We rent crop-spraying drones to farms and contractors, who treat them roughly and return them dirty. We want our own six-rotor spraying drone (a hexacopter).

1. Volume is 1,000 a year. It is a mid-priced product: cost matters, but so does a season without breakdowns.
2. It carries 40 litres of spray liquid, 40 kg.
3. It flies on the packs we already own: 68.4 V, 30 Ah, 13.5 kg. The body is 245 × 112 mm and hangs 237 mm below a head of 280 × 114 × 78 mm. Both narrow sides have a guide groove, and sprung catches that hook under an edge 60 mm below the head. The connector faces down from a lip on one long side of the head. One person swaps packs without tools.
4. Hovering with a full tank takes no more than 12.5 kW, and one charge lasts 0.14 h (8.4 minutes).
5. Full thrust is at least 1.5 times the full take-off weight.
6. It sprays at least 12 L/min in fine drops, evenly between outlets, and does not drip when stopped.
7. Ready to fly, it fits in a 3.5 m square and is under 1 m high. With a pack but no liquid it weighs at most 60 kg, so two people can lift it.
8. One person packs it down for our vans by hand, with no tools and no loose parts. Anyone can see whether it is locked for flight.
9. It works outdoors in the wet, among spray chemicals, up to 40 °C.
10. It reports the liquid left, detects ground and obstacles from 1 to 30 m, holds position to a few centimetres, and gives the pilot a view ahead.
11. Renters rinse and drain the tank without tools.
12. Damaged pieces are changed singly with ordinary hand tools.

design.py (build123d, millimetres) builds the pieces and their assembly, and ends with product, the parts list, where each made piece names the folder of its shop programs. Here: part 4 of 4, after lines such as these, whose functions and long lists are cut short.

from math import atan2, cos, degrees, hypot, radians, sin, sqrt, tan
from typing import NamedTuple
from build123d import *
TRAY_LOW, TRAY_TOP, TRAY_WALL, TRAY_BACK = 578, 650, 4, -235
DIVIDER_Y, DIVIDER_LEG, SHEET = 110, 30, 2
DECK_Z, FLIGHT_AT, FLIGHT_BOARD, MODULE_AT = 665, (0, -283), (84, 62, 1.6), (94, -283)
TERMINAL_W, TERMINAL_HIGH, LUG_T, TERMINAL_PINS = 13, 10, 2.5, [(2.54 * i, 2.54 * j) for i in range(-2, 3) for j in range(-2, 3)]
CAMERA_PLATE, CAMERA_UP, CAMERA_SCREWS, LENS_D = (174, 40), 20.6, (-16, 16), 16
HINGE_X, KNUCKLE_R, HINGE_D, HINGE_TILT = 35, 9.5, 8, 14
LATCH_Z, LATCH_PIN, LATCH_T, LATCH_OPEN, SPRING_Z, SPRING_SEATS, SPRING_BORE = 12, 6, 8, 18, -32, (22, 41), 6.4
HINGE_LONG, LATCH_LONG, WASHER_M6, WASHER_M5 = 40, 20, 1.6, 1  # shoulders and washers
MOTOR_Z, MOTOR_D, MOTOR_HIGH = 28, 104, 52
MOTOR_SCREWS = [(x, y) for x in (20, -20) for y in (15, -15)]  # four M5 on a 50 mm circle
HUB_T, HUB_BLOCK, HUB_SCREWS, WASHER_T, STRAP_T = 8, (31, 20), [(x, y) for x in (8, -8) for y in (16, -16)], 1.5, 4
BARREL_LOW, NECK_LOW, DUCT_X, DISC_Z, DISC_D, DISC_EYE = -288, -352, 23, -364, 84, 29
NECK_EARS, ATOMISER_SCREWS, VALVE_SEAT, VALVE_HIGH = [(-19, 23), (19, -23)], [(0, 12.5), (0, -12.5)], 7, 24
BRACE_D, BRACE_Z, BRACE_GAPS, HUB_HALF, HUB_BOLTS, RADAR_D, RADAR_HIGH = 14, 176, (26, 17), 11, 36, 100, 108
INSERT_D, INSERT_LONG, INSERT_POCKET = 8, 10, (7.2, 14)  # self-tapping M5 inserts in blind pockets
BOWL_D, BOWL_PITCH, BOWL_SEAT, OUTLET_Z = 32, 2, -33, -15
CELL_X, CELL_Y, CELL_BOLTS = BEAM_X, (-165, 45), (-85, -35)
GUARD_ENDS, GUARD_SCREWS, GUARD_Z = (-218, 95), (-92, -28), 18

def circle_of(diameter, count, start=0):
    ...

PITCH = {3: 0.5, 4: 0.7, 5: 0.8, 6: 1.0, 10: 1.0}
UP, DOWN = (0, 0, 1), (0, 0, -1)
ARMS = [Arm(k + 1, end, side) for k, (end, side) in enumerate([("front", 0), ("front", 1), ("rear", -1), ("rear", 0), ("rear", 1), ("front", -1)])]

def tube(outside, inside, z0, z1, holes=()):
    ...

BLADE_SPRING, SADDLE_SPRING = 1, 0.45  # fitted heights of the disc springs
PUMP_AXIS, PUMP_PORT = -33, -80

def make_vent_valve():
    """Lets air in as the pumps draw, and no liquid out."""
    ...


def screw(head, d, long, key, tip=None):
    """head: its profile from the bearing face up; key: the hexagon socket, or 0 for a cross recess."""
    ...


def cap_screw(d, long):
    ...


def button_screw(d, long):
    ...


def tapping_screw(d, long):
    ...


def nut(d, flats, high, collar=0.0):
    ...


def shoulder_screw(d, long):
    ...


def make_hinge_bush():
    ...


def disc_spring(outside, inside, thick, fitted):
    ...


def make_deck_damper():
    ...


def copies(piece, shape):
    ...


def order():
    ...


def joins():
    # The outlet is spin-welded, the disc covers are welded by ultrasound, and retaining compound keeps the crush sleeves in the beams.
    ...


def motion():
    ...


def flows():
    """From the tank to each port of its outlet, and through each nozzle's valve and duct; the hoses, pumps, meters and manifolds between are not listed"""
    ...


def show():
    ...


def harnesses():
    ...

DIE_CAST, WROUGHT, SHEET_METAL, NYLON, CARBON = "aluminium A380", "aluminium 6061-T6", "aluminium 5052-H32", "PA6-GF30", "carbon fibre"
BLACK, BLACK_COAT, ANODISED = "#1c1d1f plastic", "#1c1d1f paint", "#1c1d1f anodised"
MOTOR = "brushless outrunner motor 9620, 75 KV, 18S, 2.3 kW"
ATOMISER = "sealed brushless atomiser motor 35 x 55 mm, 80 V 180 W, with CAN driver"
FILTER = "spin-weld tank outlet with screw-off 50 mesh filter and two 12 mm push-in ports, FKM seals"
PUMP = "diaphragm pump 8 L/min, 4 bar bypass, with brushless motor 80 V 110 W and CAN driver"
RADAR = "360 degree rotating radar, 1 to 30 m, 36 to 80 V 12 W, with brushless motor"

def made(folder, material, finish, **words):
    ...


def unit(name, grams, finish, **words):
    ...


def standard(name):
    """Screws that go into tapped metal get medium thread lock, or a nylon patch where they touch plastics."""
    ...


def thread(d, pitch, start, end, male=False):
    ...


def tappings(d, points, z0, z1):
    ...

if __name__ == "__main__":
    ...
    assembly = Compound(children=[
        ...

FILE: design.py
        *copies("Blade spring", disc_spring(25, 12.2, 0.7, BLADE_SPRING)),  # Blade spring
        *copies("Saddle spring", disc_spring(8, 4.2, 0.4, SADDLE_SPRING)),  # Saddle spring
        *copies("Deck damper", make_deck_damper()),  # Deck damper
        *copies("Hinge bolt", shoulder_screw(HINGE_D, HINGE_LONG)),  # Hinge bolt
        *copies("Latch pin", shoulder_screw(LATCH_PIN, LATCH_LONG)),  # Latch pin
        *copies("Hinge bush", make_hinge_bush()),  # Hinge bush
        *copies("Large washer", tube(18, 6.4, 0, WASHER_M6)),  # Large washer
        *copies("Vent valve", make_vent_valve()),  # Vent valve
        *copies("Friction washer", tube(26, 12.2, 0, WASHER_T)),  # Friction washer
        *copies("Tray bolt", cap_screw(6, 80)),  # Tray bolt
        *copies("Frame bolt", cap_screw(6, 75)),  # Frame bolt
        *copies("Beam bolt", cap_screw(6, 70)),  # Beam bolt
        *copies("Root bolt", cap_screw(6, 20)),  # Root bolt
        *copies("Blade bolt", cap_screw(6, 30)),  # Blade bolt
        *copies("Terminal screw", cap_screw(6, 10)),  # Terminal screw
        *copies("Leg bolt", cap_screw(5, 40)),  # Leg bolt
        *copies("Clamp screw", cap_screw(5, 20)),  # Clamp screw
        *copies("Controller screw", cap_screw(5, 12)),  # Controller screw
        *copies("Motor screw", cap_screw(5, 12)),  # Motor screw
        *copies("Pump screw", cap_screw(5, 12)),  # Pump screw
        *copies("Cell screw", cap_screw(5, 30)),  # Cell screw
        *copies("Radar screw", cap_screw(4, 30)),  # Radar screw
        *copies("Manifold screw", cap_screw(4, 30)),  # Manifold screw
        *copies("Pan screw", cap_screw(4, 10)),  # Pan screw
        *copies("Hub screw", cap_screw(4, 10)),  # Hub screw
        *copies("Saddle screw", cap_screw(4, 12)),  # Saddle screw
        *copies("Atomiser screw", cap_screw(3, 8)),  # Atomiser screw
        *copies("Flight board screw", cap_screw(3, 5)),  # Flight board screw
        *copies("Cover screw", button_screw(4, 8)),  # Cover screw
        *copies("Screw M4x8", button_screw(4, 8)),  # Screw M4x8
        *copies("Sheet screw", tapping_screw(4.2, 9.5)),  # Sheet screw
        *copies("Tee screw", tapping_screw(4.2, 13)),  # Tee screw
        *copies("Neck screw", tapping_screw(3.5, 13)),  # Neck screw
        *copies("Power board screw", cap_screw(3, 8)),  # Power board screw
        *copies("Tube pin", screw([(0, 0)], 4, 6, 2)),  # Tube pin
        *copies("Washer M6", tube(12, 6.4, 0, WASHER_M6)),  # Washer M6
        *copies("Washer M5", tube(10, 5.3, 0, WASHER_M5)),  # Washer M5
        *copies("Board standoff", tube(4.2, 3, 0, SHEET + 6)),  # Board standoff
        *copies("Lock nut M6", nut(6, 10, 5.2, 1.8)),  # Lock nut M6
        *copies("Lock nut M5", nut(5, 8, 4.7, 1.5)),  # Lock nut M5
        *copies("Antenna nut", nut(12, 18, 6)),  # Antenna nut
    ])

    product = {
        "name": "Agricultural spraying hexacopter drone, 40 L",
        "yearly": 1000,
        "pieces": {
            "End tray": made("end_tray", DIE_CAST, BLACK_COAT),
            "Side root": made("side_root", DIE_CAST, BLACK_COAT),
            "End root": made("end_root", DIE_CAST, BLACK_COAT),
            "Arm socket": made("arm_socket", DIE_CAST, BLACK_COAT),
            "Motor mount": made("motor_mount", DIE_CAST, BLACK_COAT),
            "Mount cap": made("mount_cap", DIE_CAST, BLACK_COAT),
            "Nozzle holder": made("nozzle_holder", DIE_CAST, BLACK_COAT),
            "Leg socket A": made("leg_socket_a", DIE_CAST, BLACK_COAT),
            "Leg socket B": made("leg_socket_b", DIE_CAST, BLACK_COAT),
            "Side beam": made("side_beam", WROUGHT, ANODISED),
            "Brace": made("brace", WROUGHT, ANODISED),
            "Stalk": made("stalk", WROUGHT, ANODISED),
            "Propeller hub": made("propeller_hub", WROUGHT, ANODISED),
            "Propeller strap": made("propeller_strap", WROUGHT, ANODISED),
            "Tank shoe": made("tank_shoe", WROUGHT, ANODISED),
            "Crush sleeve": made("crush_sleeve", WROUGHT, "aluminium"),
            "Skid": made("skid", WROUGHT, ANODISED),
            "Divider": made("divider", SHEET_METAL, ANODISED),
            "Deck": made("deck", SHEET_METAL, ANODISED),
            "Camera plate": made("camera_plate", SHEET_METAL, ANODISED),
            "Cooling plate": made("cooling_plate", SHEET_METAL, ANODISED),
            "Well cover": made("well_cover", SHEET_METAL, ANODISED),
            "Cell guard": made("cell_guard", SHEET_METAL, ANODISED),
            "Belly pan": made("belly_pan", NYLON, BLACK),
            "Battery guide": made("battery_guide", NYLON, BLACK),
            "Tee half A": made("tee_half_a", NYLON, BLACK),
            "Tee half B": made("tee_half_b", NYLON, BLACK),
            "Brace hub half": made("brace_hub_half", NYLON, BLACK),
            "Stalk head": made("stalk_head", NYLON, BLACK),
            "Stalk saddle": made("stalk_saddle", NYLON, BLACK),
            "Atomiser barrel": made("atomiser_barrel", NYLON, BLACK),

            "Atomiser neck": made("atomiser_neck", NYLON, BLACK),
            "Stowage clip": made("stowage_clip", NYLON, BLACK),
            "Propeller blade CCW": made("blade_ccw", CARBON, BLACK),
            "Propeller blade CW": made("blade_cw", CARBON, BLACK),
            "Nose cover": made("nose_cover", "ASA", "#f8761f plastic"),
            "Tail cover": made("tail_cover", "ASA", "#f8761f plastic"),
            "Nose gasket": made("nose_gasket", "foam", "black rubber"),
            "Tail gasket": made("tail_gasket", "foam", "black rubber"),
            "Loom bush": made("loom_bush", "TPE", "black rubber"),
            "Spray disc": made("spray_disc", "acetal (POM)", BLACK),
            "Disc cover": made("disc_cover", "acetal (POM)", BLACK),
            "Tank": made("tank", "HDPE", "#dfe0e0 plastic"),
            "Tank cap": made("tank_cap", "PP", BLACK),
            "Latch": made("latch", "stainless steel 420", "blackened steel"),
            "Latch spring": made("latch_spring", "stainless steel 304", "stainless steel"),
            "Blade sleeve": made("blade_sleeve", "stainless steel 303", "stainless steel"),
            "Power board": made("power_board", "FR4", "green plastic"),
            "Flight board": made("flight_board", "FR4", "green plastic"),
            "End tube": unit("carbon fibre tube 40 x 36 x 296", 110, BLACK, material="carbon fibre"),
            "Rear side tube": unit("carbon fibre tube 40 x 36 x 601, rear port drilling", 222, BLACK, material="carbon fibre"),
            "Rear starboard tube": unit("carbon fibre tube 40 x 36 x 601, rear starboard drilling", 222, BLACK, material="carbon fibre"),
            "Port tube": unit("carbon fibre tube 40 x 36 x 601, port drilling", 222, BLACK, material="carbon fibre"),
            "Starboard tube": unit("carbon fibre tube 40 x 36 x 601, starboard drilling", 222, BLACK, material="carbon fibre"),
            "Motor stator": unit(MOTOR, 200, BLACK_COAT, material="aluminium", threads=tappings(5, MOTOR_SCREWS, 0, 10)),
            "Motor winding": unit(MOTOR, 520, "copper"),
            "Motor bearing": unit(MOTOR, 10, "steel"),
            "Motor bell": unit(MOTOR, 290, BLACK_COAT, material="aluminium", threads=tappings(4, [(y, x) for x, y in HUB_SCREWS], MOTOR_HIGH, 45)),
            "Speed controller": unit("potted FOC speed controller 18S, 60 A, 120 A peak, opto-isolated PWM input", 260, BLACK_COAT, material="aluminium"),
            "Arm lamp": unit("sealed LED arm lamp 12 V 1 W for 40 mm tube", 30, "#45484c plastic", material="PC"),
            "Atomiser motor": unit(ATOMISER, 135, "aluminium", threads=tappings(3, ATOMISER_SCREWS, -3, -9.5)),
            "Atomiser shaft": unit(ATOMISER, 75, "stainless steel", threads=[thread(5, 0.8, (0, 0, DISC_Z - BARREL_LOW + 0.5), (0, 0, DISC_Z - BARREL_LOW - 7.5), True)]),
            "Radar": unit(RADAR, 330, "#2b2c2e plastic", material="PC", threads=tappings(4, circle_of(2 * HUB_BOLTS, 4), 0, -10)),
            "Radar aerial": unit(RADAR, 120, "green plastic"),
            "Battery": unit("lithium battery pack 68.4 V 30 Ah with protection, thermistor, fuse and switch", 13500, "#77797c plastic", material="PC"),
            "Battery socket": unit("blade battery socket 100 V 300 A, 500 A for 30 s, with precharge and CAN pins", 190, BLACK),
            "Weighing module": unit("twin load cell weighing module 60 kg, 12 V, CAN", 240, BLACK_COAT, material="aluminium",
                                    threads=tappings(6, [(0, y) for y in CELL_BOLTS], 0, 14) + [thread(4, PITCH[4], (-12, y, GUARD_Z), (12, y, GUARD_Z)) for y in GUARD_SCREWS]),
            "Pump": unit(PUMP, 330, BLACK, threads=[thread(16, 1.5, (0, 14, PUMP_PORT), (0, 3, PUMP_PORT))]),
            "Pump rotor": unit(PUMP, 90, "steel"),
            "Flow meter": unit("turbine flow meter 0.5 to 10 L/min, 5 V", 45, BLACK, threads=[thread(16, 1.5, (0, 0, 0), (0, 0, -9), True)]),
            "Outlet filter": unit(FILTER, 45, BLACK, material="HDPE", threads=[thread(BOWL_D, BOWL_PITCH, (0, 0, BOWL_SEAT), (0, 0, BOWL_SEAT + 11))]),
            "Filter cap": unit(FILTER, 20, BLACK, material="PP", threads=[thread(BOWL_D, BOWL_PITCH, (0, 0, 0), (0, 0, 8), True)]),
            "Level sensor": unit("push-in low-level sensor 5 V with FKM seal", 18, BLACK),
            "Hose manifold": unit("push-in hose manifold 10 to 2 x 8 mm, FKM seals", 20, BLACK, material="PP"),
            "Nozzle valve": unit("anti-drip nozzle valve 0.3 bar with 2.5 mm orifice, FKM, 8 mm push-in to M10 x 1", 8, BLACK, material="PP",
                                 threads=[thread(10, 1, (0, 0, 0), (0, 0, -6), True)]),
            "Strainer": unit("filler strainer basket 65 mm", 12, "white plastic", material="PP"),
            "Cap seal": unit("closed-cell EPDM foam seal 89 x 71 x 3", 1, "black rubber", material="EPDM foam"),
            "Tether ring": unit("split ring 33 mm", 2, "blackened steel", material="stainless steel 304"),
            "RTK antenna": unit("helical RTK antenna, SMA", 38, BLACK, threads=[thread(12, 1, (0, 0, 0), (0, 0, -11), True)]),
            "Radio antenna": unit("2.4 GHz rod antenna with lead", 16, BLACK, material="ABS"),
            "RTK receiver": unit("dual-antenna RTK receiver with compass 12 V 1.5 W", 85, "#303236 paint", threads=tappings(4, [(-22, 0), (22, 0)], 0, 10)),
            "Radio link": unit("2.4 GHz data and video link 12 V 3 W", 80, "#303236 paint", threads=tappings(4, [(-22, 0), (22, 0)], 0, 10)),
            "Camera": unit("sealed FPV camera 5 V 1 W", 35, BLACK, threads=tappings(4, [(x, 0) for x in CAMERA_SCREWS], 0, -10)),
            "Work lamp": unit("sealed LED work lamp bar 36 to 80 V 12 W, CAN", 130, BLACK, threads=tappings(4, [(-55, 0), (55, 0)], 0, 10)),
            "Tank insert": unit("self-tapping threaded insert M5, 8 x 10, stainless", 2.4, "stainless steel", material="stainless steel 316",
                                threads=[thread(INSERT_D, -1, (0, 0, 0), (0, 0, INSERT_LONG), True), *tappings(5, [(0, 0)], 0, INSERT_LONG)]),
            "Grommet": unit("rubber grommet for a 30 mm hole, 30 x 24, 2 mm panel", 4.2, "black rubber", material="rubber", flexible=True),
            "Loom grommet": unit("split cable entry grommet for a 25 mm hole, 1 x 13 mm, EPDM", 5, "black rubber", material="rubber", flexible=True),
            "Supply grommet": unit("split cable entry grommet for a 25 mm hole, 2 x 9 mm, EPDM", 5, "black rubber", material="rubber", flexible=True),
            "Nose grommet": unit("split cable entry grommet for a 25 mm hole, 4 x 4.6 mm, EPDM", 5, "black rubber", material="rubber", flexible=True),
            "Tail grommet": unit("split cable entry grommet for a 25 mm hole, 7 x 4.6 mm, EPDM", 5, "black rubber", material="rubber", flexible=True),
            "Leg clip": unit("cable clip for 25 mm tube", 3, BLACK, material="PA6"),
            "Power terminal": unit("board power terminal M6, 25 pins, 250 A", 14, "tin-plated steel", material="brass", threads=tappings(6, [(0, 0)], TERMINAL_HIGH, 1)),
            "Safety pin": unit("detent pin 5 x 20 with ring, stainless", 6.5, "blackened steel", material="stainless steel 304"),
            "Pin lanyard": unit("nylon-coated wire lanyard 1 x 100 with M5 eye and end loop, stainless", 1, "stainless steel", material="stainless steel 304"),
            "Blade spring": unit("disc spring DIN 2093 C, 25 x 12.2 x 0.7, free height 1.6, 600 N, stainless", 2.1, "stainless steel", material="stainless steel 301"),
            "Saddle spring": unit("disc spring DIN 2093 A, 8 x 4.2 x 0.4, free height 0.6, 210 N, stainless", 0.11, "stainless steel", material="stainless steel 301"),
            "Deck damper": unit("silicone gel vibration damper 12 x 15, 0.7 N/mm, M4 stud and tapped hole", 4, "black rubber",
                                threads=[thread(4, 0.7, (0, 0, 0), (0, 0, -8), True), *tappings(4, [(0, 0)], DECK_Z - TRAY_TOP, DECK_Z - TRAY_TOP - 7)]),
            "Hinge bolt": unit("shoulder screw 8 x 40, M6, ISO 7379, stainless A2-70", 23, "stainless steel", material="stainless steel 304",
                               threads=[thread(6, 1, (0, 0, -2.6), (0, 0, -11), True)]),
            "Latch pin": unit("shoulder screw 6 x 20, M5, ISO 7379, stainless A2-70", 8.2, "stainless steel", material="stainless steel 304",
                              threads=[thread(5, 0.8, (0, 0, -2.4), (0, 0, -9.5), True)]),
            "Hinge bush": unit("flanged composite bush 8 x 10 x 7.5, flange 15", 2.33, "tin-plated steel", material="mild steel strip with sintered bronze and PTFE lining"),
            "Large washer": unit("large washer ISO7093 M6, 18 x 1.6, stainless", 2.8, "stainless steel", material="stainless steel 304"),
            "Vent valve": unit("snap-in duckbill vent valve for an 8 mm hole, opens at 3 mbar, FKM", 1, "black rubber", material="rubber FKM"),
            "Friction washer": unit("thrust washer 12.2 x 26 x 1.5, PTFE-filled acetal", 0.9, BLACK, material="acetal (POM)"),
            "Tray bolt": standard("ISO4762 M6x80"),
            "Frame bolt": standard("ISO4762 M6x75"),
            "Beam bolt": standard("ISO4762 M6x70"),
            "Root bolt": standard("ISO4762 M6x20"),
            "Blade bolt": standard("ISO4762 M6x30"),
            "Terminal screw": standard("ISO4762 M6x10"),
            "Leg bolt": standard("ISO4762 M5x40"),
            "Clamp screw": standard("ISO4762 M5x20"),
            "Controller screw": standard("ISO4762 M5x12"),
            "Motor screw": standard("ISO4762 M5x12"),
            "Pump screw": standard("ISO4762 M5x12"),
            "Cell screw": standard("ISO4762 M5x30"),
            "Radar screw": standard("ISO4762 M4x30"),
            "Manifold screw": standard("ISO4762 M4x30"),
            "Pan screw": standard("ISO4762 M4x10"),
            "Hub screw": standard("ISO4762 M4x10"),
            "Saddle screw": standard("ISO4762 M4x12"),
            "Atomiser screw": standard("ISO4762 M3x8"),
            "Flight board screw": standard("ISO4762 M3x5"),
            "Cover screw": standard("ISO7380 M4x8"),
            "Screw M4x8": standard("ISO7380 M4x8"),
            "Sheet screw": standard("TAPPING 4.2x9.5"),
            "Tee screw": standard("TAPPING 4.2x13"),
            "Neck screw": standard("TAPPING 3.5x13"),
            "Power board screw": standard("ISO4762 M3x8"),
            "Tube pin": standard("ISO4026 M4x6"),
            "Washer M6": standard("ISO7089 M6"),
            "Washer M5": standard("ISO7089 M5"),
            "Board standoff": standard("STANDOFF M3x8"),
            "Lock nut M6": standard("ISO7040 M6"),
            "Lock nut M5": standard("ISO7040 M5"),
            "Antenna nut": standard("ISO4035 M12x1"),
        },
        **motion(),
        "joins": joins(),
        "harnesses": harnesses(),
        "order": order(),
        "show": show(),
        "tools": [{"on": "Tank-1", "at": [0, -60, 560], "payload_kg": 40}],
        "carries": [{"on": ["Tank-1"], "newtons": 400}],
        "balances": True,
        "spec": {"grams": 47500, "volts": 68.4, "watts": 12500, "run_hours": 0.14, "use": "outdoor, wet", "rpm": 2500, "flows": flows(),
                 "loads": [{"on": f"Motor stator-{n}", "newtons": 255, "way": UP} for n in range(1, len(ARMS) + 1)]},
    }
